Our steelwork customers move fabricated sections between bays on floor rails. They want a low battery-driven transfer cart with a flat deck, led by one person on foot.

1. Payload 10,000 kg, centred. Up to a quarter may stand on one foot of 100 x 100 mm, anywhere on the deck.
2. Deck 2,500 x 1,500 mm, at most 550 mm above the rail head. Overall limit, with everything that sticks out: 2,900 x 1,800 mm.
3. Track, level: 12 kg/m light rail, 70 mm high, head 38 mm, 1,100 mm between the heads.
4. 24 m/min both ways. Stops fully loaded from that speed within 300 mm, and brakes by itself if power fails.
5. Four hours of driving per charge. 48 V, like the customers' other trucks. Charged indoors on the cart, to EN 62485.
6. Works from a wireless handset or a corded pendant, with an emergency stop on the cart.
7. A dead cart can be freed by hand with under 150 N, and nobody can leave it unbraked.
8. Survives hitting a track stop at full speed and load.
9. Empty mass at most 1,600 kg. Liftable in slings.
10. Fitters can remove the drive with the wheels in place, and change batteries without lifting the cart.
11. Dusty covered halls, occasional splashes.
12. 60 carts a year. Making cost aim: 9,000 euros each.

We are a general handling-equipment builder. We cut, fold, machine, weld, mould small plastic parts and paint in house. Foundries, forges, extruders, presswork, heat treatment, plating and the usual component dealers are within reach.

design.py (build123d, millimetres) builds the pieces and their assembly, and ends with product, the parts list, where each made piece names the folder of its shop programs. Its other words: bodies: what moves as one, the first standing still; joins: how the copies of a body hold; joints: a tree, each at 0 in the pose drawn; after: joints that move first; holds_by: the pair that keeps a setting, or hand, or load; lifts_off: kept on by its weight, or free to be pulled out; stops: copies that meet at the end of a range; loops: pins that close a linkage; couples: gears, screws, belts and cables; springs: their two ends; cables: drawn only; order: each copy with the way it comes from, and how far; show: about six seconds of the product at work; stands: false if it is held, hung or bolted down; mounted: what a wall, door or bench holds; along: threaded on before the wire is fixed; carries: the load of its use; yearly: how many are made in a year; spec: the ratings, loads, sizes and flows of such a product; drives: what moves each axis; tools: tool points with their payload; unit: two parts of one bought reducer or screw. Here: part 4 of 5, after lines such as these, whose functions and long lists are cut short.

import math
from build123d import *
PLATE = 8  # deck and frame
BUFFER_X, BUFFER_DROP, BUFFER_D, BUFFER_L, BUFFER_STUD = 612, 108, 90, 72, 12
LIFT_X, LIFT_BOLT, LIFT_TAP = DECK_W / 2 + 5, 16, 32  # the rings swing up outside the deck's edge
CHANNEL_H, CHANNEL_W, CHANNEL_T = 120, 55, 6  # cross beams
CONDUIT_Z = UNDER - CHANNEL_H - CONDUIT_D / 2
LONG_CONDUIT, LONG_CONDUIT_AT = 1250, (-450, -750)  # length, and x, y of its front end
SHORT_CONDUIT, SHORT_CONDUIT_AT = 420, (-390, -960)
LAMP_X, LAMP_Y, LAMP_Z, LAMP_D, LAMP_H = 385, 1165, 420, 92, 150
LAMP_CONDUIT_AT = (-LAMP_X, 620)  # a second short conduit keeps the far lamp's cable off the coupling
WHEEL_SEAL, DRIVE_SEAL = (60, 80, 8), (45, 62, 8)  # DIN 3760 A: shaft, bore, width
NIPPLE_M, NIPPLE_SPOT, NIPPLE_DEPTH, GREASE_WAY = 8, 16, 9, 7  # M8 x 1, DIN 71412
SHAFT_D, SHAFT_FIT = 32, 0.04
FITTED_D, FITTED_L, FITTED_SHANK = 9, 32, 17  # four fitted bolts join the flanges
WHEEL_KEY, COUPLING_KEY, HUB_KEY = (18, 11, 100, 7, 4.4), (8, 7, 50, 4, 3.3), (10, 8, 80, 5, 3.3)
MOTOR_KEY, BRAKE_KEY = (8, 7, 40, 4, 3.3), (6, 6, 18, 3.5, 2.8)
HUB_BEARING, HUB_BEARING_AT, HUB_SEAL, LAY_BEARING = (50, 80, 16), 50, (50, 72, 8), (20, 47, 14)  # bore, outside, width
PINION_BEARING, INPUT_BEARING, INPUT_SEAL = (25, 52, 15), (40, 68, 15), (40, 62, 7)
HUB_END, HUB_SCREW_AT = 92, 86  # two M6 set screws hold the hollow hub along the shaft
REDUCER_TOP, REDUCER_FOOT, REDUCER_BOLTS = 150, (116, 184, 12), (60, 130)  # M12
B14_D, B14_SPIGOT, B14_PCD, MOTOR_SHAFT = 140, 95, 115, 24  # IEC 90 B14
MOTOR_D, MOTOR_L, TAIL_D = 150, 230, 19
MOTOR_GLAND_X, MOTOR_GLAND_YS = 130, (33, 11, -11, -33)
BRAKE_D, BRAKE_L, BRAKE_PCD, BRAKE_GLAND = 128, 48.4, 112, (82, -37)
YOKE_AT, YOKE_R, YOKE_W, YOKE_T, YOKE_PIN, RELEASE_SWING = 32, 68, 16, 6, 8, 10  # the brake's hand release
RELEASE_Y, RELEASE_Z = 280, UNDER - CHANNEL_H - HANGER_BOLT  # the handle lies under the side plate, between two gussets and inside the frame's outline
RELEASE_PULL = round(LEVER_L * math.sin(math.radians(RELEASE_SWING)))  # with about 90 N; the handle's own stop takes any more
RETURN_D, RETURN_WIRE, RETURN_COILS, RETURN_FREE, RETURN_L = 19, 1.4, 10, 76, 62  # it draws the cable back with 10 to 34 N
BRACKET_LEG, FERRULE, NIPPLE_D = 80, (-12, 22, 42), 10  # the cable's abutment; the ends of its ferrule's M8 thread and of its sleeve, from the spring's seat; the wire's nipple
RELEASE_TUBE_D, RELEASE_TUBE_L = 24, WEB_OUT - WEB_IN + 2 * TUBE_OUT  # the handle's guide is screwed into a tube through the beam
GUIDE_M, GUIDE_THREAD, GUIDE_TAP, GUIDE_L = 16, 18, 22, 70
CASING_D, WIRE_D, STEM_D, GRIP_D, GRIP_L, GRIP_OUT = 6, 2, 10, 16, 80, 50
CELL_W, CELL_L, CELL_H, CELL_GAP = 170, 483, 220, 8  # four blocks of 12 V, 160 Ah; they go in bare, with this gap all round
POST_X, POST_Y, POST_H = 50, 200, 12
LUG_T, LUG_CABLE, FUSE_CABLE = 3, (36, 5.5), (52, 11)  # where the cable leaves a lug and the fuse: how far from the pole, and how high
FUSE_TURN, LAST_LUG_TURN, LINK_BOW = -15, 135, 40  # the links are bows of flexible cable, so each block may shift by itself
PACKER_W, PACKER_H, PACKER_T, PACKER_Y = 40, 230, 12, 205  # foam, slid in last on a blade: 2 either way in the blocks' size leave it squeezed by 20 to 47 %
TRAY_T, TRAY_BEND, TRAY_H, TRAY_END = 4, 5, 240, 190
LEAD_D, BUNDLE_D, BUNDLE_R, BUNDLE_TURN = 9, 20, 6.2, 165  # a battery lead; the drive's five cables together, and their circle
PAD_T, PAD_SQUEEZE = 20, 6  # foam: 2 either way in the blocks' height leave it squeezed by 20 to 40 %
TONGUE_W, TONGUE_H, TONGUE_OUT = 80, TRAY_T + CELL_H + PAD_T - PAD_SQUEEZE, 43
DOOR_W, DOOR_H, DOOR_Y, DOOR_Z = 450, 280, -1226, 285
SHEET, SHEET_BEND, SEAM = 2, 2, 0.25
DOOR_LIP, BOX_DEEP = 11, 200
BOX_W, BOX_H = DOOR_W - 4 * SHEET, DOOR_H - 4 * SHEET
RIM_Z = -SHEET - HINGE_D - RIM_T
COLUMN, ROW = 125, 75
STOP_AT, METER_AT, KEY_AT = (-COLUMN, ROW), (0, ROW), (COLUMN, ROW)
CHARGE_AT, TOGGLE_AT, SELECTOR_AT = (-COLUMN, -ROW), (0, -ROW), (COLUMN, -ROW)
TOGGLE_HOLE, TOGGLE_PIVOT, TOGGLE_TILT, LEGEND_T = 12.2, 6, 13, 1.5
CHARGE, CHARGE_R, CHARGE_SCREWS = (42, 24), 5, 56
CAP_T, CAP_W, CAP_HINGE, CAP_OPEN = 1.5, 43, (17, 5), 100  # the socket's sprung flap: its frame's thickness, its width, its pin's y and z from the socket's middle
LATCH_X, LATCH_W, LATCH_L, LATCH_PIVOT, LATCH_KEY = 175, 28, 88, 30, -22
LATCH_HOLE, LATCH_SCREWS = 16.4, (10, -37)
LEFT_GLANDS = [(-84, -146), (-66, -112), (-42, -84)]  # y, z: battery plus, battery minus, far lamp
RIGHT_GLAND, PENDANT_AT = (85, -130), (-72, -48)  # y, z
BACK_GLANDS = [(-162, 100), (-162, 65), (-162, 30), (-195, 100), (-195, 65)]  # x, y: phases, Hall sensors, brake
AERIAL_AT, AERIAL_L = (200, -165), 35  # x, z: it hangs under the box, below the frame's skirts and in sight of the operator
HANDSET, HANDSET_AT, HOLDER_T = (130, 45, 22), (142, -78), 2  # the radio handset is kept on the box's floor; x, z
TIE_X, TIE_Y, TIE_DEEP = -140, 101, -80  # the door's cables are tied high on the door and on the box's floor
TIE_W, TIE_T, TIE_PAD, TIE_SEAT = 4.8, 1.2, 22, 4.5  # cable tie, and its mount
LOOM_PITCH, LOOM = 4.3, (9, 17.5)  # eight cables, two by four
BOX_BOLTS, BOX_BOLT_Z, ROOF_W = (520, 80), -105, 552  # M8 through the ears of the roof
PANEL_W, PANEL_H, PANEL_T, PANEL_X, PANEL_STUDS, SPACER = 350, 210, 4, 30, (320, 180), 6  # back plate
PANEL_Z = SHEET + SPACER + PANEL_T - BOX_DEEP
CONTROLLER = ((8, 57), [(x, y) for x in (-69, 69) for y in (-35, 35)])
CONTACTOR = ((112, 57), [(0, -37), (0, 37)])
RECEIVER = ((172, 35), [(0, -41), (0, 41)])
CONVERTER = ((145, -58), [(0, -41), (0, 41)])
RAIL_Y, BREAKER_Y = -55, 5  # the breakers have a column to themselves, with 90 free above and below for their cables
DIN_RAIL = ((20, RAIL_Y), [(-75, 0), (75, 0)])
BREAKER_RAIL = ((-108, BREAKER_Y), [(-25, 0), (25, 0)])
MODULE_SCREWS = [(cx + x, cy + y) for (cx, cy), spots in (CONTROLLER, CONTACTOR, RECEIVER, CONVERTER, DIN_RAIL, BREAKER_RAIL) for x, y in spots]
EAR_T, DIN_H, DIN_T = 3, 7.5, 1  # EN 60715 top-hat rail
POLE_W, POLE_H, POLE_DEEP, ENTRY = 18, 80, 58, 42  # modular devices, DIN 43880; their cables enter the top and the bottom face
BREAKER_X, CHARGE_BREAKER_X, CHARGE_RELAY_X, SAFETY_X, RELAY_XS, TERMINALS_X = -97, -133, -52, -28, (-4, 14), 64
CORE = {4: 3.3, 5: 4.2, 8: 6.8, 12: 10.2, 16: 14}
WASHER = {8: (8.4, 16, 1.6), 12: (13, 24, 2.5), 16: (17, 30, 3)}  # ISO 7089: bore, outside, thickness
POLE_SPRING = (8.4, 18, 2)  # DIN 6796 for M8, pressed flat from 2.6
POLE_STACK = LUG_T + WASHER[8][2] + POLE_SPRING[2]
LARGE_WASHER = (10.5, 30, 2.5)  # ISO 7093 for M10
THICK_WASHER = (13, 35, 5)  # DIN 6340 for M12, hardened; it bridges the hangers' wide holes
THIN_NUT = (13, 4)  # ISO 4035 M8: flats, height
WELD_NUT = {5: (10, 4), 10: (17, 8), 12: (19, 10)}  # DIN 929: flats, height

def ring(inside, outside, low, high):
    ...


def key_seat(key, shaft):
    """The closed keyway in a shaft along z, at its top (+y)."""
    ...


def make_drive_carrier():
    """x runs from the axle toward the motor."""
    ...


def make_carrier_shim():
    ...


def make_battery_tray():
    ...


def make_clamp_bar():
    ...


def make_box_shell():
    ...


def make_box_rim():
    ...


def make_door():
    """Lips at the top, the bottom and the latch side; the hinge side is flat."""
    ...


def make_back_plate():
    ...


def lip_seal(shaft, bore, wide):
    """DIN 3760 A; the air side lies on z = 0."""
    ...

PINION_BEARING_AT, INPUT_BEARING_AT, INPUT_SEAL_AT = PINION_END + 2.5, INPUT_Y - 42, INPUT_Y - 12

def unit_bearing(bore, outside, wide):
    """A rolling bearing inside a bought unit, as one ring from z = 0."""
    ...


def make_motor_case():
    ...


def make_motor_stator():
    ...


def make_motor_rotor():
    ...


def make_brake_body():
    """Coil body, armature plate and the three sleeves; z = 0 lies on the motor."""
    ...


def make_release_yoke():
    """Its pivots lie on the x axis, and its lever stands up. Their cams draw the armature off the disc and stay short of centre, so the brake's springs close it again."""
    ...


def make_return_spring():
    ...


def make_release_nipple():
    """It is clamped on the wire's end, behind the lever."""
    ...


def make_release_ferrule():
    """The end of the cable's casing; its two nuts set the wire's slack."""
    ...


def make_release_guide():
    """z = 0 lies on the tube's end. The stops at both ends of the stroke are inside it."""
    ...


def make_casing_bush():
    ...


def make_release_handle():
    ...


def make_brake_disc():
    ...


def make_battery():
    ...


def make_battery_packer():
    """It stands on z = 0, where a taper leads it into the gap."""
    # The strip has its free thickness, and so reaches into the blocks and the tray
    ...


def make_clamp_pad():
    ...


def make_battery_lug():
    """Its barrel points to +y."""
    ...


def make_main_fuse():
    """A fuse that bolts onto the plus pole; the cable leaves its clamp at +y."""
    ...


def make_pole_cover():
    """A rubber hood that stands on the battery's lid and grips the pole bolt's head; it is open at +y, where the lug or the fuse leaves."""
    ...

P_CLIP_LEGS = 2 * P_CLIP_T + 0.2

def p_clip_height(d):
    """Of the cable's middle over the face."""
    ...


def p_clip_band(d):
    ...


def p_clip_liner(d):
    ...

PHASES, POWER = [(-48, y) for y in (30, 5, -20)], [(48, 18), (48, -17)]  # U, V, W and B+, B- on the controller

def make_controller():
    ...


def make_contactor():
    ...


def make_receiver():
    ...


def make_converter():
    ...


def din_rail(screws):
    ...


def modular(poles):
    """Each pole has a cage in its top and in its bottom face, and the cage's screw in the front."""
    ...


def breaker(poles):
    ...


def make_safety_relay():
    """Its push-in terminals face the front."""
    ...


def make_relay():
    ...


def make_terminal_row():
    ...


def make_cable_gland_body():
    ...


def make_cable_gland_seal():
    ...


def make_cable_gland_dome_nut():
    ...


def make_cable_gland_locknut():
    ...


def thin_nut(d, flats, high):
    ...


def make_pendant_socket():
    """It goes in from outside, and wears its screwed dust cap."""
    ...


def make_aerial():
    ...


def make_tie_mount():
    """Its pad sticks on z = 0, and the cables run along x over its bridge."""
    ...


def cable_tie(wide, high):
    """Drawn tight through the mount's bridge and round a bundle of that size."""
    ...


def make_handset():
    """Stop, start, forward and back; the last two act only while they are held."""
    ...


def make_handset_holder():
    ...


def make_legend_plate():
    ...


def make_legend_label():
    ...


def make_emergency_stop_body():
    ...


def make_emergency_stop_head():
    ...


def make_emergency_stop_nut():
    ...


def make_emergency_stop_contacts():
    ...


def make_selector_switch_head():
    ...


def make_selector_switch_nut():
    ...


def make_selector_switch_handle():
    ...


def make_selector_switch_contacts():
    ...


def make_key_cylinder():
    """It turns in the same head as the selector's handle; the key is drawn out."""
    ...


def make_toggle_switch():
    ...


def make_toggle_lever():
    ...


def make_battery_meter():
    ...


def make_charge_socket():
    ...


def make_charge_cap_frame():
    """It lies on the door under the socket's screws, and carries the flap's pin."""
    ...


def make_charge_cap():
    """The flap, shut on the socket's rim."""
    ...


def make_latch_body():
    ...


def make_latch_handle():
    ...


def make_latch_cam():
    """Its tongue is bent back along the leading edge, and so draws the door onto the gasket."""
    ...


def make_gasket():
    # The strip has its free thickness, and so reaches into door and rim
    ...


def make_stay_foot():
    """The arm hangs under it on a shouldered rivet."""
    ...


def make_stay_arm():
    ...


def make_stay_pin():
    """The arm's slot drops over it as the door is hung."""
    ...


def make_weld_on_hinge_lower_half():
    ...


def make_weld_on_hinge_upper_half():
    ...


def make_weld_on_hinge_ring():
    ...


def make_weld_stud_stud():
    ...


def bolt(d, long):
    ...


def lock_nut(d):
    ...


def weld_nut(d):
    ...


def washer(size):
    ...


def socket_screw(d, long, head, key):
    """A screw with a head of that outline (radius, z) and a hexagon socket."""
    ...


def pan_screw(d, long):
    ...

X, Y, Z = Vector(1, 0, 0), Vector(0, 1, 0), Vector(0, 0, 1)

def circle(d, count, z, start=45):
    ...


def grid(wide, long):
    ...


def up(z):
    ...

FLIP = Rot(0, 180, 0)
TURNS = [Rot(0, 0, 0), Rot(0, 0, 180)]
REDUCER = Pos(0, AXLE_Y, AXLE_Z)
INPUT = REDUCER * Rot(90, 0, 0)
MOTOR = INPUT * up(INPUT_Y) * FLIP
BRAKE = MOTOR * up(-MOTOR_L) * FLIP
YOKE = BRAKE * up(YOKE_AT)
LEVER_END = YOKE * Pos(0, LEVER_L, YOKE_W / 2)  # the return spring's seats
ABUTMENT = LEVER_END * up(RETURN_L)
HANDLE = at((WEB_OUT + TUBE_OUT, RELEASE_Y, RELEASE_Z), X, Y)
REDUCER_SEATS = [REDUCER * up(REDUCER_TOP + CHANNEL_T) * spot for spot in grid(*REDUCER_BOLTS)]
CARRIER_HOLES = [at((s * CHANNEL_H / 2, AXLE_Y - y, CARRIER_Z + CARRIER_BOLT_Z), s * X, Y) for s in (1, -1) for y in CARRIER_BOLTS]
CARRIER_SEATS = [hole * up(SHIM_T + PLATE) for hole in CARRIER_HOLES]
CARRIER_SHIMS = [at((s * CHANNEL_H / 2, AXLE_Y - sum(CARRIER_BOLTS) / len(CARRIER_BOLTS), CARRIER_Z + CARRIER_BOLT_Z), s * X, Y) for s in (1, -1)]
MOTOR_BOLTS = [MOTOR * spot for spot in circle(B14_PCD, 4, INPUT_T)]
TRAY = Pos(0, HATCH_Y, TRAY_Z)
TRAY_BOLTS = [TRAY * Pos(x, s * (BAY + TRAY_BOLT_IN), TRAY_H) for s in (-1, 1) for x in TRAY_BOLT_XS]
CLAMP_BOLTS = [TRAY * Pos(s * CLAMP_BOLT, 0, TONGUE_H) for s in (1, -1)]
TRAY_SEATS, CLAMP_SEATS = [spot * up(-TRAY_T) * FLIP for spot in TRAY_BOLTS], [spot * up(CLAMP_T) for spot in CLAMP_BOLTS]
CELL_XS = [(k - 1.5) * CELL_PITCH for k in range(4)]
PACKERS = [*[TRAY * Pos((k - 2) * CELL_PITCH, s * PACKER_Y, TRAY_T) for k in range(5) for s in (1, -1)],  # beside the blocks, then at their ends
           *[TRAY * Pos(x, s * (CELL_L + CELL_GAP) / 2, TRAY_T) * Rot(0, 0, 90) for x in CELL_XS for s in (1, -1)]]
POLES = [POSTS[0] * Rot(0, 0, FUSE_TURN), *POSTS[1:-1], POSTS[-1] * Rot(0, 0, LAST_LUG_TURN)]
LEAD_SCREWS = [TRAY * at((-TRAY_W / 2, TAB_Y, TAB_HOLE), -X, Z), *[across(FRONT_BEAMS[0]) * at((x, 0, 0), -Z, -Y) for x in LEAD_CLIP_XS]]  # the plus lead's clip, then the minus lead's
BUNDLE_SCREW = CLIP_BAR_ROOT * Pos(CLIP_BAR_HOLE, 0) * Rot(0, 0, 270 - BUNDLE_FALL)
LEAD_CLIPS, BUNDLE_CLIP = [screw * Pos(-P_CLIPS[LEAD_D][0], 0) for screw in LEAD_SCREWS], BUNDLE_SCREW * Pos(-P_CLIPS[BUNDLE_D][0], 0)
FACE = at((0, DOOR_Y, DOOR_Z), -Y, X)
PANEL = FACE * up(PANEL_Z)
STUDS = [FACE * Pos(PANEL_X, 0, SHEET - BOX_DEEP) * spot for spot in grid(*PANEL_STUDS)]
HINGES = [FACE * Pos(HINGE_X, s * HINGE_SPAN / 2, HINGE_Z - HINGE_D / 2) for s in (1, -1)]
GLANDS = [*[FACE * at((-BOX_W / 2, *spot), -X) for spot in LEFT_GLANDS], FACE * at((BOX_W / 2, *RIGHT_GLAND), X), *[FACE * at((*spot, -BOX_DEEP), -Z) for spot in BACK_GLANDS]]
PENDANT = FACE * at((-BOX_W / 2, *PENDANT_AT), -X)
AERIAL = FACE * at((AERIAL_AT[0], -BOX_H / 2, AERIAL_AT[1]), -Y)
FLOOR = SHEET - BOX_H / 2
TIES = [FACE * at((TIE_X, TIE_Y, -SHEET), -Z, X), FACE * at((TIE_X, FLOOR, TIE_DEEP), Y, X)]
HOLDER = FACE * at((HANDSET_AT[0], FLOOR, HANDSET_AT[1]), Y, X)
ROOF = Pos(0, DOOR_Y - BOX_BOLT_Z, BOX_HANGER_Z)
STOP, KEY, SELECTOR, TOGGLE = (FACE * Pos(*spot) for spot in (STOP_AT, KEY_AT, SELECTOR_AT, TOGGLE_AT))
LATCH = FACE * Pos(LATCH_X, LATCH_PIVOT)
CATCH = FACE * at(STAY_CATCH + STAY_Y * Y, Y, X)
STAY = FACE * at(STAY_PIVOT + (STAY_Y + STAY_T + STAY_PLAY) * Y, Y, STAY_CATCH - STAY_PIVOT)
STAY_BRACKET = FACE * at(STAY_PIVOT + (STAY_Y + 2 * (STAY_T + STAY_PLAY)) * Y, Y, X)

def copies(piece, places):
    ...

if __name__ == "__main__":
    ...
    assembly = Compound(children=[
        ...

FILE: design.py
        INPUT * up(PINION_BEARING_AT) * unit_bearing(*PINION_BEARING),  # Pinion bearing-1
        INPUT * up(INPUT_BEARING_AT) * unit_bearing(*INPUT_BEARING),  # Input bearing-1
        INPUT * up(INPUT_SEAL_AT) * FLIP * lip_seal(*INPUT_SEAL),  # Input seal-1
        MOTOR * make_motor_case(),  # Motor case-1
        MOTOR * make_motor_stator(),  # Motor stator-1
        MOTOR * make_motor_rotor(),  # Motor rotor-1
        *copies(unit_bearing(25, 52, 15), [MOTOR * up(z) for z in (-25, 8 - MOTOR_L)]),  # Motor bearing
        MOTOR * up(27) * key_seat(MOTOR_KEY, MOTOR_SHAFT),  # Motor key-1
        *copies(bolt(8, 20), MOTOR_BOLTS),  # Motor bolt
        BRAKE * make_brake_body(),  # Brake body-1
        BRAKE * make_brake_disc(),  # Brake disc-1
        BRAKE * up(11) * key_seat(BRAKE_KEY, TAIL_D),  # Brake key-1
        *copies(socket_screw(6, 60, [(0, 0), (5, 0), (5, 5.4), (4.5, 6), (0, 6)], 5), [BRAKE * spot for spot in circle(BRAKE_PCD, 3, BRAKE_L, 90)]),  # Brake screw
        YOKE * make_release_yoke(),  # Release yoke-1
        LEVER_END * make_return_spring(),  # Return spring-1
        LEVER_END * up(-YOKE_W) * FLIP * make_release_nipple(),  # Release nipple-1
        ABUTMENT * make_release_ferrule(),  # Release ferrule-1
        *copies(thin_nut(8, *THIN_NUT), [ABUTMENT * up(PLATE), ABUTMENT * FLIP]),  # Ferrule nut
        HANDLE * make_release_guide(),  # Release guide-1
        HANDLE * make_release_handle(),  # Release handle-1
        HANDLE * up(-RELEASE_TUBE_L) * make_casing_bush(),  # Casing bush-1
        REDUCER * up(REDUCER_TOP) * Rot(0, 0, -90) * make_drive_carrier(),  # Drive carrier-1
        *copies(weld_nut(12), [hole * up(-CHANNEL_T) * FLIP for hole in CARRIER_HOLES]),  # Carrier nut
        *copies(washer(WASHER[12]), REDUCER_SEATS),  # Reducer washer
        *copies(bolt(12, 30), [seat * up(WASHER[12][2]) for seat in REDUCER_SEATS]),  # Reducer bolt
        *copies(make_carrier_shim(), CARRIER_SHIMS),  # Carrier shim
        *copies(washer(THICK_WASHER), CARRIER_SEATS),  # Hanger washer
        *copies(bolt(12, 35), [seat * up(THICK_WASHER[2]) for seat in CARRIER_SEATS]),  # Hanger bolt

        TRAY * make_battery_tray(),  # Battery tray-1
        *copies(washer(LARGE_WASHER), TRAY_SEATS + CLAMP_SEATS),  # Tray washer
        *copies(bolt(10, 25), [seat * up(LARGE_WASHER[2]) for seat in TRAY_SEATS]),  # Tray bolt
        *copies(weld_nut(10), [spot * up(CHANNEL_T) for spot in TRAY_BOLTS]),  # Tray nut
        *copies(make_battery(), [TRAY * Pos(x, 0, TRAY_T) * TURNS[1] for x in CELL_XS]),  # Battery
        *copies(make_battery_packer(), PACKERS),  # Battery packer
        TRAY * up(TONGUE_H - PAD_T) * make_clamp_pad(),  # Clamp pad-1
        TRAY * up(TONGUE_H) * make_clamp_bar(),  # Clamp bar-1
        *copies(bolt(10, 25), [seat * up(LARGE_WASHER[2]) for seat in CLAMP_SEATS]),  # Clamp bolt
        *copies(weld_nut(10), [spot * up(-TRAY_T) * FLIP for spot in CLAMP_BOLTS]),  # Clamp nut
        POLES[0] * make_main_fuse(),  # Main fuse-1
        *copies(make_battery_lug(), POLES[1:]),  # Battery lug
        *copies(washer(WASHER[8]), [pole * up(LUG_T) for pole in POLES]),  # Pole washer
        *copies(washer(POLE_SPRING), [pole * up(LUG_T + WASHER[8][2]) for pole in POLES]),  # Pole spring washer
        *copies(bolt(8, 20), [pole * up(POLE_STACK) for pole in POLES]),  # Pole bolt
        *copies(make_pole_cover(), POLES),  # Pole cover
        *copies(p_clip_band(LEAD_D), LEAD_CLIPS),  # Lead clip
        *copies(p_clip_liner(LEAD_D), LEAD_CLIPS),  # Lead clip liner
        BUNDLE_CLIP * p_clip_band(BUNDLE_D),  # Bundle clip-1
        BUNDLE_CLIP * p_clip_liner(BUNDLE_D),  # Bundle clip liner-1
        *copies(bolt(5, 10), [screw * up(P_CLIP_LEGS) for screw in (*LEAD_SCREWS, BUNDLE_SCREW)]),  # Clip bolt
        LEAD_SCREWS[0] * up(-TRAY_T) * FLIP * weld_nut(5),  # Tab nut-1

        FACE * up(-BOX_DEEP) * make_box_shell(),  # Box shell-1
        FACE * up(RIM_Z) * make_box_rim(),  # Box rim-1
        *copies(bolt(8, 12), [ROOF * spot * up(-SHEET) * FLIP for spot in grid(*BOX_BOLTS)]),  # Box bolt
        *copies(make_weld_on_hinge_lower_half(), HINGES),  # Hinge pin half
        *copies(make_weld_on_hinge_ring(), HINGES),  # Hinge ring
        *copies(make_weld_on_hinge_upper_half(), HINGES),  # Hinge socket half
        CATCH * make_stay_pin(),  # Stay pin-1
        STAY * make_stay_arm(),  # Stay arm-1
        STAY_BRACKET * make_stay_foot(),  # Stay foot-1
        *copies(make_weld_stud_stud(), STUDS),  # Weld stud
        *copies(ring(8.4, 15, 0, SPACER), STUDS),  # Spacer
        PANEL * make_back_plate(),  # Back plate-1
        *copies(lock_nut(6), [stud * up(SPACER + PANEL_T) for stud in STUDS]),  # Back plate nut
        PANEL * Pos(*CONTROLLER[0]) * make_controller(),  # Controller-1
        PANEL * Pos(*CONTACTOR[0]) * make_contactor(),  # Contactor-1
        PANEL * Pos(*RECEIVER[0]) * make_receiver(),  # Receiver-1
        PANEL * Pos(*CONVERTER[0]) * make_converter(),  # Converter-1
        PANEL * Pos(*DIN_RAIL[0]) * din_rail(DIN_RAIL[1]),  # DIN rail-1
        PANEL * Pos(*BREAKER_RAIL[0]) * din_rail(BREAKER_RAIL[1]),  # Breaker rail-1
        *copies(pan_screw(4, 8), [PANEL * Pos(x, y, DIN_T if y in (RAIL_Y, BREAKER_Y) else EAR_T) for x, y in MODULE_SCREWS]),  # Module screw
        PANEL * Pos(BREAKER_X, BREAKER_Y) * breaker(2),  # Breaker-1
        PANEL * Pos(CHARGE_BREAKER_X, BREAKER_Y) * breaker(1),  # Charge breaker-1
        PANEL * Pos(CHARGE_RELAY_X, RAIL_Y) * modular(1),  # Charge relay-1
        PANEL * Pos(SAFETY_X, RAIL_Y) * make_safety_relay(),  # Safety relay-1
        *copies(make_relay(), [PANEL * Pos(x, RAIL_Y) for x in RELAY_XS]),  # Relay
        PANEL * Pos(TERMINALS_X, RAIL_Y) * make_terminal_row(),  # Terminal row-1
        *copies(make_cable_gland_body(), GLANDS),  # Gland body
        *copies(make_cable_gland_seal(), GLANDS),  # Gland seal
        *copies(make_cable_gland_dome_nut(), GLANDS),  # Gland cap
        *copies(make_cable_gland_locknut(), GLANDS),  # Gland nut
        PENDANT * make_pendant_socket(),  # Pendant socket-1
        PENDANT * up(-SHEET) * FLIP * thin_nut(20, 23, 3),  # Pendant socket nut-1
        AERIAL * make_aerial(),  # Aerial-1
        AERIAL * up(-SHEET) * FLIP * thin_nut(6, 8, 2),  # Aerial nut-1
        *copies(make_tie_mount(), TIES),  # Tie mount
        TIES[0] * cable_tie(*LOOM),  # Door tie-1
        TIES[1] * cable_tie(*reversed(LOOM)),  # Floor tie-1
        HOLDER * make_handset_holder(),  # Handset holder-1
        HOLDER * up(HOLDER_T) * make_handset(),  # Handset-1

        FACE * make_door(),  # Door-1
        FACE * make_gasket(),  # Gasket-1
        *copies(make_legend_plate(), [STOP, KEY, SELECTOR]),  # Legend plate
        *copies(make_legend_label(), [STOP, KEY, SELECTOR]),  # Legend label
        STOP * up(LEGEND_T) * make_emergency_stop_body(),  # Stop body-1
        STOP * up(LEGEND_T) * make_emergency_stop_head(),  # Stop head-1

        STOP * make_emergency_stop_nut(),  # Stop nut-1
        STOP * up(LEGEND_T) * make_emergency_stop_contacts(),  # Stop contacts-1
        KEY * up(LEGEND_T) * make_selector_switch_head(),  # Key switch body-1
        KEY * up(LEGEND_T) * make_key_cylinder(),  # Key switch cylinder-1
        KEY * make_selector_switch_nut(),  # Key switch nut-1
        KEY * up(LEGEND_T) * make_selector_switch_contacts(),  # Key switch contacts-1
        SELECTOR * up(LEGEND_T) * make_selector_switch_head(),  # Selector body-1
        SELECTOR * up(LEGEND_T) * make_selector_switch_handle(),  # Selector handle-1
        SELECTOR * make_selector_switch_nut(),  # Selector nut-1
        SELECTOR * up(LEGEND_T) * make_selector_switch_contacts(),  # Selector contacts-1
        TOGGLE * make_toggle_switch(),  # Toggle switch-1
        TOGGLE * up(TOGGLE_PIVOT) * Rot(TOGGLE_TILT, 0, 0) * make_toggle_lever(),  # Toggle lever-1
        TOGGLE * thin_nut(12, 14, 2.5),  # Toggle nut-1
        FACE * Pos(*METER_AT) * make_battery_meter(),  # Battery meter-1
        FACE * Pos(*CHARGE_AT) * make_charge_socket(),  # Charge socket-1
        FACE * Pos(*CHARGE_AT) * make_charge_cap_frame(),  # Charge cap frame-1
        FACE * Pos(*CHARGE_AT) * make_charge_cap(),  # Charge cap-1
        *copies(pan_screw(3, 8), [FACE * Pos(*CHARGE_AT) * Pos(s * CHARGE_SCREWS / 2, 0, CAP_T) for s in (1, -1)]),  # Charge socket screw
        FACE * Pos(LATCH_X, 0) * make_latch_body(),  # Latch body-1
        LATCH * make_latch_handle(),  # Latch handle-1
        LATCH * make_latch_cam(),  # Latch cam-1
        LATCH * up(RIM_Z - 3) * FLIP * pan_screw(5, 8),  # Cam screw-1
        *copies(pan_screw(4, 6), [FACE * Pos(LATCH_X, y, -SHEET) * FLIP for y in LATCH_SCREWS]),  # Latch screw
    ])


# ======== Wiring
# Supply: four 12 V blocks in series, 48 V and 160 Ah; 38 A rated, which is also the controller's limit, on 16 mm2.
#   plus pole, 80 A fuse, red cable, breaker, contactor, controller B+; controller B-, breaker, black cable, minus pole. Three bows of the same cable link the blocks.
#   Charging, 20 A on 4 mm2 from a charger off the cart: the battery's side of the breaker, the 25 A charge breaker, the charge relay, the socket, and back to minus.
#   The charger closes that relay through the plug's pilot pin, so the open socket is dead.
#   The 48 V circuit is insulated from the frame, and there is no mains on board.
# Control, 48 V and 6 A from the breaker by a fused terminal and the key switch: meter, converter, and the controller's key input, which precharges its capacitors.
# 24 V and 5 A from the converter: safety relay, receiver, relays, contactor's coil, brake (1.25 A) and lamps (0.3 A each).
# Stop chain, two channels into the safety relay: the door's stop button, the pendant's stop, the receiver's stop relay, the charging socket's break contact
#   and the switch on the brake's hand release. A pendant that is plugged in always stops the cart; the socket's cap bridges the chain in its place.
#   The selector bridges the receiver's relay only while it is set to pendant.
#   Any stop opens the safety relay's three contacts: contactor's coil, controller's enable, and the brake's 24 V.
#   It closes again only on the start button of pendant or handset, with the contactor's mirror contact closed; the controller then waits for neutral.
# Brake: 24 V through the safety relay, the contactor's auxiliary contact and the first relay, which the controller's brake output works. Each of the three closes the brake.
# Motor: U, V and W from the controller on 10 mm2; the Hall sensors on a five-core cable to its plug. Lamps: second relay, worked while a direction is given.
# Pendant socket and receiver: by the selector to the controller's direction inputs; the toggle sets its speed limit. It ramps up at 0.15 m/s2, and down at 0.35.
# The cart is driven from the handset. A corded pendant, the charger and the lever hoist are loose accessories, and are left out
def inbox(x, y, z):
    return (x, DOOR_Y - z, DOOR_Z + y)


def run(body, d, corners, bend=3.3):
    """Straight runs between corners, bent at so many diameters."""
    points = [Vector(p) for p in corners]
    ways = [(b - a).normalized() for a, b in zip(points, points[1:])]
    through = [(points[0], ways[0])]
    for point, before, after in zip(points[1:], ways, ways[1:]):
        trim = bend * d * math.tan(math.radians(before.get_angle(after)) / 2)
        through += [(point - before * trim, before), (point + after * trim, after)] if trim > 0.5 else [(point, after)]
    return [[body, [round(v, 2) for v in p], [round(v, 4) for v in way]] for p, way in [*through, (points[-1], ways[-1])]]


def lead(d, colour, corners, on_door=()):
    """A cable in the frame; one that begins on the door hangs free between its two parts."""
    return {"d": d, "finish": f"{colour} rubber", "through": [*(run("door", d, on_door) if on_door else []), *run("frame", d, corners)]}


def boxed(*corners):
    return [inbox(*corner) for corner in corners]


def rising(terminal, layer):
    """From a terminal in the box straight forward to a wiring layer."""
    return boxed(terminal, (*terminal[:2], layer))


def jumper(d, colour, start, end, layer, *past):
    """Between two terminals that face the front, past those points of its layer."""
    return lead(d, colour, [*rising(start, layer), *[inbox(x, y, layer) for x, y in past], *rising(end, layer)[::-1]])


def terminal(spot, x, y, high):
    return (spot[0] + x, spot[1] + y, PANEL_Z + high)


def on_controller(x, y):
    return terminal(CONTROLLER[0], x, y, 60)


def on_contactor(x, y):
    return terminal(CONTACTOR[0], x, y, 65)


def out_of(spot, side, reach, back=0):
    """From a modular device's cage, straight up (1) or down (-1); a thin wire lies so far behind the main cable."""
    return boxed(*[terminal(spot, 0, side * (POLE_H / 2 + out), ENTRY - back) for out in (-2, reach)])


PLUS, MINUS = ((BREAKER_X + s * POLE_W / 2, BREAKER_Y) for s in (-1, 1))
CHARGE_BREAKER, CHARGE_RELAY = (CHARGE_BREAKER_X, BREAKER_Y), (CHARGE_RELAY_X, RAIL_Y)


def on_safety_relay(x, side):
    return terminal((SAFETY_X, RAIL_Y), x, 32 * side, POLE_DEEP)


def on_relay(k, x, side):
    return terminal((RELAY_XS[k], RAIL_Y), x, 28 * side, 36)


def on_row(k, side):
    return terminal((TERMINALS_X, RAIL_Y), 6 * k - 33, 19 * side, 46)


def in_conduit(k):
    """The k-th of six places in the long conduit: the way up to it, through it, and out."""
    (x, y), turn = LONG_CONDUIT_AT, math.radians(60 * (k + 2))
    dx, dz = 10 * math.cos(turn), 10 * math.sin(turn)
    return [(x + dx + 25, y - 135, CONDUIT_Z + dz - 50), *[(x + dx, y + far, CONDUIT_Z + dz) for far in (-55, 0, LONG_CONDUIT, LONG_CONDUIT + 50)]]


def from_back(k, start, layer, *past):
    """From a terminal, out through the k-th gland of the back wall, and through the long conduit."""
    return [*rising(start, layer), *[inbox(x, y, layer) for x, y in past], *[inbox(*BACK_GLANDS[k], z) for z in (layer, -BOX_DEEP, -BOX_DEEP - 65 - 9 * k)], *in_conduit(k)]


def through_clip(clip, d, reach, offset=Pos()):
    """Along a P-clip's axis, from so far before it to so far behind."""
    return [(clip * up(p_clip_height(d)) * offset * Pos(0, y)).position for y in (-reach, reach)]


def to_drive(k, gland):
    """Through the k-th of five places in the bundle's clip, and into a gland on the left of the motor or the brake."""
    return [*through_clip(BUNDLE_CLIP, BUNDLE_D, 30, Rot(0, BUNDLE_TURN - 72 * k, 0) * Pos(BUNDLE_R, 0)), gland - 70 * X, gland]


def to_motor(k):
    return to_drive(k, (MOTOR * Pos(MOTOR_GLAND_X, MOTOR_GLAND_YS[k], -MOTOR_L / 2)).position)


def through_left(k, inside):
    """Out through the k-th gland of the left wall."""
    return boxed(*[(x, *LEFT_GLANDS[k]) for x in (inside, -BOX_W / 2, -BOX_W / 2 - 34)])


def in_short_conduit(dz, beyond):
    x, y = SHORT_CONDUIT_AT
    return [(x, y + far, CONDUIT_Z + dz) for far in (-65, 0, SHORT_CONDUIT, SHORT_CONDUIT + beyond)]


def to_pole(pole, cable, straight):
    """Straight into a lug or the fuse, from so far before it."""
    reach, high = cable
    return [(pole * Pos(0, reach + far, high)).position for far in (straight, 0)]


def plus_lead():
    """From the conduit through its clip on the tray, and round a bow into the fuse."""
    before, behind = through_clip(LEAD_CLIPS[0], LEAD_D, 25)
    return [*in_short_conduit(-6, 25), before, behind + 30 * Y, *to_pole(POLES[0], FUSE_CABLE, 38)]


def minus_lead():
    """From the conduit up to its clips on the hatch beam, and down over the tray's brim to the last lug."""
    *way, corner = in_short_conduit(6, 35)
    start, end = through_clip(LEAD_CLIPS[1], LEAD_D, 35)[0], through_clip(LEAD_CLIPS[-1], LEAD_D, 45)[1]
    return [*way, corner, (*corner[:2], start.Z), start, end, *to_pole(POLES[-1], LUG_CABLE, 12)]


def to_lamp(side):
    return [(side * LAMP_X, -side * LAMP_Y, LAMP_Z + high) for high in (55, 10)]


def from_door(colour, start, turn, riser, k, rest):
    """From a fitting up to the door's tie, and in a free bow down the hinge side to the tie on the box's floor; k is its place in the bundle.

    The bow is 290 long. Its ends are 235 apart with the door shut, and 275 with it open.
    """
    (x, y, z), out, back = start, LOOM_PITCH / 2 * (-1) ** k, LOOM_PITCH * (k // 2 - 1.5)
    high, deep = TIE_Y + out, -SHEET - TIE_SEAT - LOOM[1] / 2 - back
    low, end = FLOOR + TIE_SEAT + LOOM[0] / 2 - out, TIE_X - 7 - out
    on_door = boxed(start, (x, turn, z), (riser, turn, deep), (riser, high, deep), (end, high, deep), (end - 4, high - 1, deep - 1))
    return lead(4, colour, [*boxed((end, low, TIE_DEEP - back), (TIE_X + 26, low, TIE_DEEP - back)), *rest(low, back)], on_door)


def to_row(k):
    end = on_row(k, -1)
    return lambda low, back: [*boxed((-30, low, -116 - back), (end[0], low, -116 - back)), *rising(end, -116 - back)[::-1]]


def up_into(spot):
    return lambda low, _: out_of(spot, -1, spot[1] - POLE_H / 2 - low, 9)[::-1]


def on_wire(body, place):
    return [body, list(place.position), list(-place.z_axis.direction)]


CASING = run("frame", CASING_D, [(HANDLE * up(-GUIDE_L)).position, (0, RELEASE_Y, RELEASE_Z), (ABUTMENT * up(FERRULE[2])).position], bend=12)
cables = [
    lead(9, "red", [out_of(PLUS, -1, 0)[0], *through_left(0, PLUS[0]), (-290, -1080, 213), (-328, -1080, 241), (-362, -1078, 293), *plus_lead()]),
    lead(9, "black", [*out_of(MINUS, -1, 60), *through_left(1, -180), (-285, -1114, 233), (-320, -1112, 260), (-352, -1105, 305), *minus_lead()]),
    *[lead(9, "black", [*to_pole(a, LUG_CABLE, LINK_BOW)[::-1], *to_pole(b, LUG_CABLE, LINK_BOW)]) for a, b in zip(POLES[1::2], POLES[2::2])],
    lead(9, "red", [*out_of(PLUS, 1, 77), *boxed((-20, 122, PANEL_Z + ENTRY), (40, 122, -90)), *rising(on_contactor(-3, 15), -90)[::-1]]),
    jumper(9, "red", on_contactor(-3, -15), on_controller(*POWER[0]), -90),
    lead(9, "black", [*out_of(MINUS, 1, 66), *boxed((-40, 111, PANEL_Z + ENTRY), (12, 111, -92)), *rising(on_controller(*POWER[1]), -92)[::-1]]),
    *[lead(7, colour, from_back(k, on_controller(*PHASES[k]), -98) + to_motor(k)) for k, colour in enumerate(("yellow", "green", "blue"))],
    lead(6, "black", from_back(3, on_controller(0, 28), -84) + to_motor(3)),
    lead(6, "black", from_back(4, on_relay(0, -4, 1), -108, (-75, 47), (-160, 47)) + to_drive(4, (YOKE * Pos(-BRAKE_GLAND[0], BRAKE_GLAND[1])).position)),
    lead(6, "white", [*rising(on_relay(1, 0, -1), -92), inbox(-40, -75, -88), *through_left(2, -150), (-306, -1142, 283), (-346, -1135, 326), (-400, -1050, 350), *in_conduit(5),
                      *[(-LAMP_X, LAMP_CONDUIT_AT[1] + far, CONDUIT_Z) for far in (-25, 0, SHORT_CONDUIT, SHORT_CONDUIT + 20)], (-LAMP_X, 1090, LAMP_Z + 55), *to_lamp(-1)]),
    lead(6, "black", [*rising(on_row(11, -1), -90), *boxed((165, -20, -90), (165, RIGHT_GLAND[0] - 45, -105), *[(x, *RIGHT_GLAND) for x in (165, BOX_W / 2, 310)]), (LAMP_X, -1055, 400), (LAMP_X, -1055, LAMP_Z + 55), *to_lamp(1)]),
    # Control feed, converter, receiver and its aerial, the controller's signals, and the pendant's socket
    lead(5, "black", [*out_of(PLUS, 1, 18, 10), *boxed((-61, 63, -166), (-61, 2, -166), (0, 2, -166), (on_row(0, 1)[0], 0, -122)), *rising(on_row(0, 1), -122)[::-1]]),
    jumper(5, "black", terminal(CONVERTER[0], 0, 22, 42), on_row(11, 1), -120),
    jumper(5, "black", terminal(CONVERTER[0], 0, -22, 42), on_row(10, -1), -120, (110, -96)),
    jumper(6, "grey", terminal(RECEIVER[0], 0, -24, 45), on_row(9, 1), -110),
    lead(3, "black", [*rising(terminal(RECEIVER[0], 15, 20, 45), -125), *boxed((210, 25, -125), (210, -20, AERIAL_AT[1]), *[(AERIAL_AT[0], y, AERIAL_AT[1]) for y in (-100, 10 - BOX_H / 2)])]),
    jumper(6, "grey", on_controller(0, -25), on_row(5, 1), -106),
    lead(6, "grey", [*boxed((14 - BOX_W / 2, *PENDANT_AT), (-170, *PENDANT_AT), (-120, -60, -66)), *rising(on_row(8, -1), -70)[::-1]]),
    # Safety relay to the stop chain and to the contactor; the contactor's auxiliary contact to the brake's relay; the two relays' coils
    jumper(5, "grey", on_safety_relay(0, -1), on_row(0, -1), -106, (0, -108)),
    jumper(4, "black", on_contactor(17, -9), on_safety_relay(0, 1), -96, (125, 15), (10, 0)),
    jumper(4, "black", on_contactor(17, 9), on_relay(0, 4, 1), -82, (145, 5)),
    jumper(3, "black", on_relay(0, 0, -1), on_row(3, 1), -102),
    jumper(3, "black", on_relay(1, 0, 1), on_row(2, 1), -112),
    # Charging: main breaker to charge breaker, that to the charge relay, and the relay's coil
    lead(4, "red", [*out_of(PLUS, -1, 20, 10), *out_of(CHARGE_BREAKER, -1, 20, 10)[::-1]]),
    lead(4, "red", [*out_of(CHARGE_BREAKER, 1, 35, 10), *boxed((-69, 80, -156), (-69, 20, -156)), *out_of(CHARGE_RELAY, 1, 14, 10)[::-1]]),
    lead(3, "black", [*out_of(CHARGE_RELAY, -1, 22), inbox(on_row(7, -1)[0], -117, -130), *rising(on_row(7, -1), -124)[::-1]]),
    # The door: key, selector, toggle, meter, the socket's pilot and break contact, stop button, and the socket's plus and minus
    from_door("grey", (KEY_AT[0] - 10, ROW - 20, -36), 32, 78, 0, to_row(4)),
    from_door("grey", (SELECTOR_AT[0] - 10, 20 - ROW, -36), -25, 66, 1, to_row(1)),
    from_door("grey", (TOGGLE_AT[0], 10 - ROW, -27), -35, 50, 2, to_row(5)),
    from_door("grey", (METER_AT[0], ROW - 13, -18), 35, 38, 3, to_row(2)),
    from_door("grey", (CHARGE_AT[0], 12 - ROW, -23), -32, -62, 4, to_row(6)),
    from_door("grey", (STOP_AT[0] + 5, ROW - 19, -36), 32, -86, 5, to_row(3)),
    from_door("red", (CHARGE_AT[0] + 10, 12 - ROW, -18), -42, -50, 6, up_into(CHARGE_RELAY)),
    from_door("black", (CHARGE_AT[0] - 10, 12 - ROW, -18), -22, -74, 7, up_into(MINUS)),
    # The brake's release: the casing from the handle's guide to the ferrule, and in it the wire from the handle's stem to the nipple behind the lever
    {"d": CASING_D, "finish": "black plastic", "through": CASING},
    {"d": WIRE_D, "finish": "stainless", "through": [on_wire("release handle", HANDLE * up(-GRIP_OUT)), *CASING, on_wire("frame", ABUTMENT * up(FERRULE[0])), on_wire("brake release", LEVER_END * up(-YOKE_W - NIPPLE_D))]},
]


# ======== Product
def named(piece, *numbers):
    return [f"{piece}-{n}" for n in numbers]


def first(count, piece, skip=0):
    return named(piece, *range(skip + 1, skip + count + 1))


def made(name, finish, material="mild steel S235"):
    return {name: {"folder": name.lower().replace(" ", "_"), "material": material, "finish": finish}}


def thread(male, d, pitch, start, end):
    return {"male": male, "d": d, "pitch": pitch, "from": list(start), "to": list(end)}


def part(bought, finish, material, grams, *threads):
    return {"bought": bought, "finish": finish, "material": material, "grams": grams, **({"threads": list(threads)} if threads else {})}


def along_z(male, d, pitch, low, high, spots=((0, 0),)):
    return [thread(male, d, pitch, (x, y, low), (x, y, high)) for x, y in spots]


def spots(places):
    return [(place.position.X, place.position.Y) for place in places]


def key_part(key):
    return part(f"parallel key {key[0]} x {key[1]} x {key[2]}, DIN 6885 form A", "bright steel", "steel C45", round(key[0] * key[1] * key[2] * 0.0075))


def weld_nut_part(d, pitch, grams):
    return part(f"hexagon weld nut DIN 929 M{d}, plain", "bare steel", "mild steel S235", grams, *along_z(False, d, pitch, 0, WELD_NUT[d][1]))


def seal_part(size, grams):
    return part("rotary shaft seal {} x {} x {}, type A, nbr".format(*size), "black rubber", "rubber NBR", grams)


def operator(name, bought, finish, barrel, nut_end):
    return {f"{name} body": part(bought, finish, "pa6", 12, *along_z(True, 22, 1.5, *barrel)),
            f"{name} nut": part(bought, "grey plastic", "pa6", 3, *along_z(False, 22, 1.5, -SHEET, nut_end)),
            f"{name} contacts": part(bought, "grey plastic", "pa6", 30)}


GEAR_STEEL = "case-hardening steel 16MnCr5"
YELLOW, GREY, WHITE, DARK = "#eeaa10 paint", "#566872 paint", "#d3dadc paint", "#26282b paint"
REDUCER_UNIT = "bevel-helical gearbox, three hardened stages, 50:1, reversible, 600 N m and 1000 N m for starts and stops, hollow bore 32, IEC 90 B14 input, foot on top"
MOTOR_UNIT = "brushless DC motor 48 V 1.6 kW 1500 rpm, IEC 90 B14, Hall sensors, rear shaft"
BRAKE_UNIT = "spring-applied brake, size 10 with the 9 N m spring set, 24 V, bore 19, 128 x 48.4, with self-returning hand release, lever and switch"
RELEASE_UNIT = f"pull cable with non-locking T-handle, {RELEASE_PULL} stroke between its own stops, 500 N, guide M16, casing {CASING_D}, wire {WIRE_D}, ferrule M8"
COUPLING_UNIT = "flanged gear coupling, two crowned hubs bored 30 H7 with keyway, 800 N m and 1600 peak, 1.5 degrees a hub, greased"
LEAD_CLIP_UNIT = "P-clip 9 mm, band 12 wide, rubber-lined steel, M5"
BUNDLE_CLIP_UNIT = "rubber-lined steel clip DIN 3016 for a bundle of 20, band 12 wide, M5 hole 18 from its middle"
HOIST_UNIT = "side-pull swivel hoist ring M16, 1 t in any direction"
BEARING_UNIT = "spherical roller bearing 22210 W33, 50 x 90 x 23, 104 kN"
BUFFER_UNIT = "polyurethane crane buffer 90 x 75 with M12 x 35 stud"
LAMP_UNIT = "LED warning lamp with sounder, red, 24 V 7 W"
STOP_UNIT = "emergency stop button 22 mm, 40 mm head, twist release, 2 NC"
KEY_UNIT = "lock switch 22 mm, 2 positions, maintained, 2 NO"
SELECTOR_UNIT = "selector switch 22 mm, pendant or radio, maintained, 2 changeover blocks"
TOGGLE_UNIT = "toggle switch with 12 mm bush, on-off, 10 A"
LATCH_UNIT = "flat cabinet lock 28 x 88 with lever and cam"
CAP_UNIT = "sprung flap in a frame, for a charging socket of 42 x 24"
HINGE_UNIT = "weld-on bullet hinge 10 x 50, 18 kg a pair"
STAY_UNIT = "slotted door stay 16 x 3 for cabinets, riveted to its weld-on foot"
GLAND_UNIT = "cable gland M16 x 1.5, cable 4.5 to 10 mm, nylon, IP68"
PENDANT_UNIT = "GX20 panel socket for the pendant, 8 pins, 5 A, with a cap that bridges the stop chain"
AERIAL_UNIT = "helical stub aerial 433 MHz, 35 long, with bulkhead socket"

pieces = {}
for names, finish in ((("Deck", "Hatch", "Hatch rib", "Hatch edge bar", "Corner plate"), YELLOW), (("Battery tray", "Clamp bar"), DARK),
                      (("Long ledge", "Short ledge", "End plate", "Web", "Diaphragm", "Buffer block", "Bottom flange", "Seat plate", "Shear stop", "Wheel gusset", "Side gusset", "Side plate",
                        "Lifting boss", "Hatch beam", "Cross beam", "Short stiffener", "Long stiffener", "Box hanger", "Drive hanger", "Lamp shelf", "Long conduit", "Short conduit",
                        "Vent tube", "Release tube", "Release bracket", "Clip bar", "Drive carrier", "Coupling hood"), GREY)):
    for name in names:
        pieces |= made(name, finish)
for name in ("Box shell", "Box rim", "Door"):
    pieces |= made(name, WHITE, "steel DC01")
for name in ("Seal cover", "Blind cover", "Drive cover"):
    pieces |= made(name, DARK)
for name, finish in (("Drive axle", "bright steel"), ("Idle axle", "bright steel"), ("Cross shaft", "zinc steel")):
    pieces |= made(name, finish, "steel C45")
pieces |= made("Wheel", DARK, "alloy steel 42CrMo4") | made("Bearing housing", DARK, "cast steel") | made("Coupling guard", YELLOW, "steel DC01")
for name in ("Deck", "Hatch", "Hatch rib", "Hatch edge bar", "Long ledge", "Short ledge"):
    pieces[name]["material"] = "steel S355"
for name in ("Back plate", "Shim", "Carrier shim"):
    pieces |= made(name, "zinc steel", "galvanised steel DX51D")
pieces |= {name: {"bought": size} for name, size in {
    "Hatch screw": "ISO10642 M8x16", "Lamp screw": "ISO7045 M5x10", "Cover bolt": "ISO4017 M8x20", "Foot washer": "ISO7089 M16", "Foot bolt": "ISO4017 M16x50",
    "Reducer washer": "ISO7089 M12", "Reducer bolt": "ISO4017 M12x30", "Set screw": "ISO4026 M6x8", "Coupling nut": "ISO7040 M8", "Motor bolt": "ISO4017 M8x20",
    "Brake screw": "ISO4762 M6x60", "Guard bolt": "ISO4017 M6x12", "Hanger bolt": "ISO4017 M12x35", "Tray bolt": "ISO4017 M10x25", "Clamp bolt": "ISO4017 M10x25",
    "Pole bolt": "ISO4017 M8x20", "Pole washer": "ISO7089 M8", "Clip bolt": "ISO4017 M5x10", "Ferrule nut": "ISO4035 M8", "Box bolt": "ISO4017 M8x12", "Back plate nut": "ISO7040 M6",
    "Module screw": "ISO7045 M4x8", "Charge socket screw": "ISO7045 M3x8", "Cam screw": "ISO7045 M5x8", "Latch screw": "ISO7045 M4x6"}.items()}
pieces["Hatch screw"]["finish"] = YELLOW
pieces |= operator("Stop", STOP_UNIT, "black plastic", (-0.5, -13), -8) | operator("Key switch", KEY_UNIT, "chrome", (-2, -16), -7) | operator("Selector", SELECTOR_UNIT, "chrome", (-2, -16), -7)
pieces |= {
    "Rail": part("light rail 12 kg/m, GB/T 11264, 4 m", "#4a3328 paint", "steel C45", 48800),
    "Conduit bush": part("push-in rubber end bush for 42 mm conduit", "black rubber", "rubber EPDM", 5),
    "Buffer": part(BUFFER_UNIT, "#d8202c plastic", "TPU", 330),
    "Buffer stud": part(BUFFER_UNIT, "zinc steel", "mild steel S235", 150, *along_z(True, BUFFER_STUD, 1.75, -35, 0)),
    "Lifting screw": part(HOIST_UNIT, "zinc steel", "alloy steel 42CrMo4", 330, *along_z(True, LIFT_BOLT, 2, 0, 5 - LIFT_TAP)),
    "Lifting ring": part(HOIST_UNIT, DARK, "alloy steel 42CrMo4", 590),
    "Lamp base": part(LAMP_UNIT, "black plastic", "ABS", 300),
    "Lamp lens": part(LAMP_UNIT, "#a81420 plastic", "PC", 70),
    "Wheel key": key_part(WHEEL_KEY), "Hub key": key_part(HUB_KEY), "Coupling key": key_part(COUPLING_KEY), "Motor key": key_part(MOTOR_KEY), "Brake key": key_part(BRAKE_KEY),
    "Bearing outer ring": part(BEARING_UNIT, "ground steel", "bearing steel 100Cr6", 220),
    "Bearing inner ring": part(BEARING_UNIT, "ground steel", "bearing steel 100Cr6", 400),
    "Circlip": part("shaft circlip DIN 471 50 x 2, groove 47 x 2.15", "blackened steel", "spring steel", 10) | {"flexible": True},
    "Wheel seal": seal_part(WHEEL_SEAL, 39), "Drive seal": seal_part(DRIVE_SEAL, 25),
    "Grease nipple": part("grease nipple M8x1, DIN 71412 A, straight", "zinc steel", "zinc steel", 4.4, *along_z(True, NIPPLE_M, 1, -5.5, 0)),
    "Coupling hub": part(COUPLING_UNIT, "zinc steel", "alloy steel 42CrMo4", 730),
    "Coupling sleeve": part(COUPLING_UNIT, "zinc steel", "steel C45", 650),
    "Coupling seal": part(COUPLING_UNIT, "black rubber", "rubber NBR", 1.5),
    "Coupling bolt": part(f"fitted bolt DIN 609 M8 x {FITTED_L}, 10.9, shank {FITTED_D}", "zinc steel", "bolt steel 23MnB4", 20, *along_z(True, 8, 1.25, -FITTED_SHANK, -FITTED_L)),
    "Reducer case": part(REDUCER_UNIT, "#5f7a80 paint", "cast iron", 23000, *along_z(False, 12, 1.75, REDUCER_TOP, REDUCER_TOP - 24, spots(grid(*REDUCER_BOLTS)))),
    "Oil glass": part(REDUCER_UNIT, "chrome", "brass", 6),
    "Output wheel": part(REDUCER_UNIT, "ground steel", GEAR_STEEL, 5900, *[thread(False, 6, 1, (SHAFT_D / 2, 0, z), (HUB_BEARING[0] / 2, 0, z)) for z in (HUB_SCREW_AT, -HUB_SCREW_AT)]),
    "Pinion shaft": part(REDUCER_UNIT, "ground steel", GEAR_STEEL, 1800),
    "Bevel shaft": part(REDUCER_UNIT, "ground steel", GEAR_STEEL, 470),
    "Input shaft": part(REDUCER_UNIT, "ground steel", GEAR_STEEL, 470),
    "Hub bearing": part(REDUCER_UNIT, "ground steel", "bearing steel 100Cr6", 260),
    "Hub seal": part(REDUCER_UNIT, "black rubber", "rubber NBR", 35),
    "Lay bearing": part(REDUCER_UNIT, "ground steel", "bearing steel 100Cr6", 120),
    "Pinion bearing": part(REDUCER_UNIT, "ground steel", "bearing steel 100Cr6", 150),
    "Input bearing": part(REDUCER_UNIT, "ground steel", "bearing steel 100Cr6", 190),
    "Input seal": part(REDUCER_UNIT, "black rubber", "rubber NBR", 25),
    "Motor case": part(MOTOR_UNIT, "#5f7a80 paint", "cast iron", 8000, *along_z(False, 8, 1.25, 0, -16, spots(circle(B14_PCD, 4, 0))), *along_z(False, 6, 1, -MOTOR_L, 16 - MOTOR_L, spots(circle(BRAKE_PCD, 3, 0, 90)))),
    "Motor stator": part(MOTOR_UNIT, "copper", "electrical steel M400-50A", 8500),
    "Motor rotor": part(MOTOR_UNIT, "bright steel", "steel C45", 5200),
    "Motor bearing": part(MOTOR_UNIT, "ground steel", "bearing steel 100Cr6", 130),
    "Brake body": part(BRAKE_UNIT, "zinc steel", "mild steel S235", 2344),
    "Brake disc": part(BRAKE_UNIT, "blackened steel", "steel hub, aluminium disc with linings", 255),
    "Release yoke": part(BRAKE_UNIT, "zinc steel", "mild steel S235", 330),
    "Return spring": part(f"compression spring, wire {RETURN_WIRE}, outside {RETURN_D}, free length {RETURN_FREE}, {RETURN_COILS} active coils, closed ends", "zinc steel", "spring steel", 8),
    "Release nipple": part(f"clamp-on cable nipple {NIPPLE_D} x {NIPPLE_D}, for a wire of {WIRE_D}", "zinc steel", "steel C45", 6),
    "Release ferrule": part(RELEASE_UNIT, "zinc steel", "mild steel S235", 20, *along_z(True, 8, 1.25, *FERRULE[:2])),
    "Release guide": part(RELEASE_UNIT, "zinc steel", "mild steel S235", 75, *along_z(True, GUIDE_M, 2, 0, 1.5 - GUIDE_THREAD)),
    "Release handle": part(RELEASE_UNIT, "#c0281e paint", "steel C45", 180),
    "Casing bush": part(f"slit push-in rubber bush for a bore of {CORE[GUIDE_M]} and a cable of {CASING_D}", "black rubber", "rubber EPDM", 3),
    "Hanger washer": part("hardened clamping washer DIN 6340 M12, 13 x 35 x 5", "blackened steel", "steel C45", 33),
    "Battery": part("sealed lead-acid traction battery 12 V 160 Ah, 483 x 170 x 232, with two handles on its lid", "#3a3d42 plastic", "ABS", 45000, *along_z(False, 8, 1.25, CELL_H + POST_H, CELL_H - 4, [(-POST_X, POST_Y), (POST_X, POST_Y)])),
    "Tray washer": part("large washer ISO 7093 M10, 30 x 2.5", "zinc steel", "mild steel S235", 12),
    "Battery packer": part(f"strip of soft EPDM foam {PACKER_W} x {PACKER_T}, {PACKER_H} long, 15 kPa at 30 % squeeze", "black foam", "foam", 14),
    "Clamp pad": part("self-adhesive EPDM foam strip 50 x 20", "black foam", "foam", 90),
    "Pole spring washer": part("conical spring washer DIN 6796 M8, 8.4 x 18 x 2, free height 2.6", "zinc steel", "spring steel", 3),
    "Pole cover": part("push-on insulating cover for an M8 pole bolt", "black rubber", "rubber EPDM", 8),
    "Lead clip": part(LEAD_CLIP_UNIT, "zinc steel", "zinc steel", 5.2), "Lead clip liner": part(LEAD_CLIP_UNIT, "black rubber", "rubber", 1) | {"flexible": True},
    "Bundle clip": part(BUNDLE_CLIP_UNIT, "zinc steel", "zinc steel", 7.7), "Bundle clip liner": part(BUNDLE_CLIP_UNIT, "black rubber", "rubber", 2.1) | {"flexible": True},
    "Battery lug": part("crimp lug 16 mm2, M8, with an insulating sleeve", "tinned", "copper", 14),
    "Main fuse": part("battery terminal fuse 80 A 58 V, ignition protected, with holder", "red plastic", "pa6", 70),
    "Hinge pin half": part(HINGE_UNIT, WHITE, "mild steel S235", 18.5),
    "Hinge ring": part(HINGE_UNIT, "brass", "brass", 0.43),
    "Hinge socket half": part(HINGE_UNIT, WHITE, "mild steel S235", 10.6),
    "Stay arm": part(STAY_UNIT, "stainless", "stainless steel 304", 46),
    "Stay foot": part(STAY_UNIT, WHITE, "mild steel S235", 37),
    "Stay pin": part("weld-on foot with a 6 mm pin, for a slotted door stay", WHITE, "mild steel S235", 37),
    "Weld stud": part("weld stud M6 x 20, ISO 13918 PT, steel 4.8, copper plated", "copper plated steel", "mild steel S235", 3.7, *along_z(True, 6, 1, 2, 20)),
    "Spacer": part("round spacer 15 x 8.4 x 6, steel", "zinc steel", "mild steel S235", 6),
    "Controller": part("brushless motor controller 48 V, 50 A, 100 A peak, with current limit, precharge, enable input and brake output", "aluminium", "aluminium A380", 1200),
    "Contactor": part("DC contactor 100 A, 24 V coil, with auxiliary contacts 1 NO + 1 NC", "black plastic", "pa6", 450),
    "Receiver": part("radio remote control receiver 433 MHz with a two-channel stop relay, 24 V 3 W", "#e0a020 plastic", "ABS", 180),
    "Converter": part("DC-DC converter 48 V to 24 V, 120 W", "aluminium", "aluminium A380", 280),
    "Handset": part("radio handset 433 MHz with stop, start, forward and back, on its own cells", "#e0a020 plastic", "ABS", 130),
    "Handset holder": part("self-adhesive cradle for a radio handset", "black plastic", "ABS", 28),
    "Tie mount": part("self-adhesive cable tie mount 22 x 22", "white plastic", "pa6", 1),
    **{name: part(f"cable tie {TIE_W} x 120", "white plastic", "pa6", 0.7) for name in ("Door tie", "Floor tie")},
    "DIN rail": part("top-hat rail EN 60715 35 x 7.5, 170 long", "zinc steel", "galvanised steel DX51D", 60),
    "Breaker rail": part("top-hat rail EN 60715 35 x 7.5, 70 long", "zinc steel", "galvanised steel DX51D", 25),
    "Safety relay": part("safety relay 24 V 2 W, two channels, 3 NO contacts 6 A, monitored reset, for top-hat rail", "#e8c818 plastic", "pa6", 170),
    "Charge relay": part("modular DC relay 25 A 60 V, 48 V coil, for top-hat rail", "white plastic", "pa6", 130),
    "Breaker": part("DC circuit breaker, 2 poles, 63 A, for top-hat rail", "white plastic", "pa6", 240),
    "Charge breaker": part("DC circuit breaker, 1 pole, 25 A, for top-hat rail", "white plastic", "pa6", 120),
    "Relay": part("relay 24 V, 2 changeover contacts 8 A, with diode, in a socket for top-hat rail", "#2a62b0 plastic", "pa6", 65),
    "Terminal row": part("terminal block, 12 ways with four levels, one fused 6 A, for top-hat rail", "grey plastic", "pa6", 170),
    "Gland body": part(GLAND_UNIT, "black plastic", "pa6", 3.3, *along_z(True, 16, 1.5, 1, -7)),
    "Gland seal": part(GLAND_UNIT, "black rubber", "rubber", 1),
    "Gland cap": part(GLAND_UNIT, "black plastic", "pa6", 2.1),
    "Gland nut": part(GLAND_UNIT, "black plastic", "pa6", 1.3, *along_z(False, 16, 1.5, -2, -7)),
    "Tab nut": weld_nut_part(5, 0.8, 2), "Carrier nut": weld_nut_part(12, 1.75, 14), "Tray nut": weld_nut_part(10, 1.5, 10), "Clamp nut": weld_nut_part(10, 1.5, 10),
    "Pendant socket": part(PENDANT_UNIT, "nickel", "zinc alloy", 26, *along_z(True, 20, 1, 0, -9)),
    "Pendant socket nut": part(PENDANT_UNIT, "nickel", "brass", 2.4, *along_z(False, 20, 1, 0, 3)),
    "Aerial": part(AERIAL_UNIT, "black plastic", "pa6", 14, *along_z(True, 6, 0.75, 0, -10)),
    "Aerial nut": part(AERIAL_UNIT, "brass", "brass", 0.5, *along_z(False, 6, 0.75, 0, 2)),
    "Gasket": part("self-adhesive sealing strip 10 x 14, soft semi-closed EPDM foam, 10 kPa at 30 % squeeze", "black foam", "foam", 25),
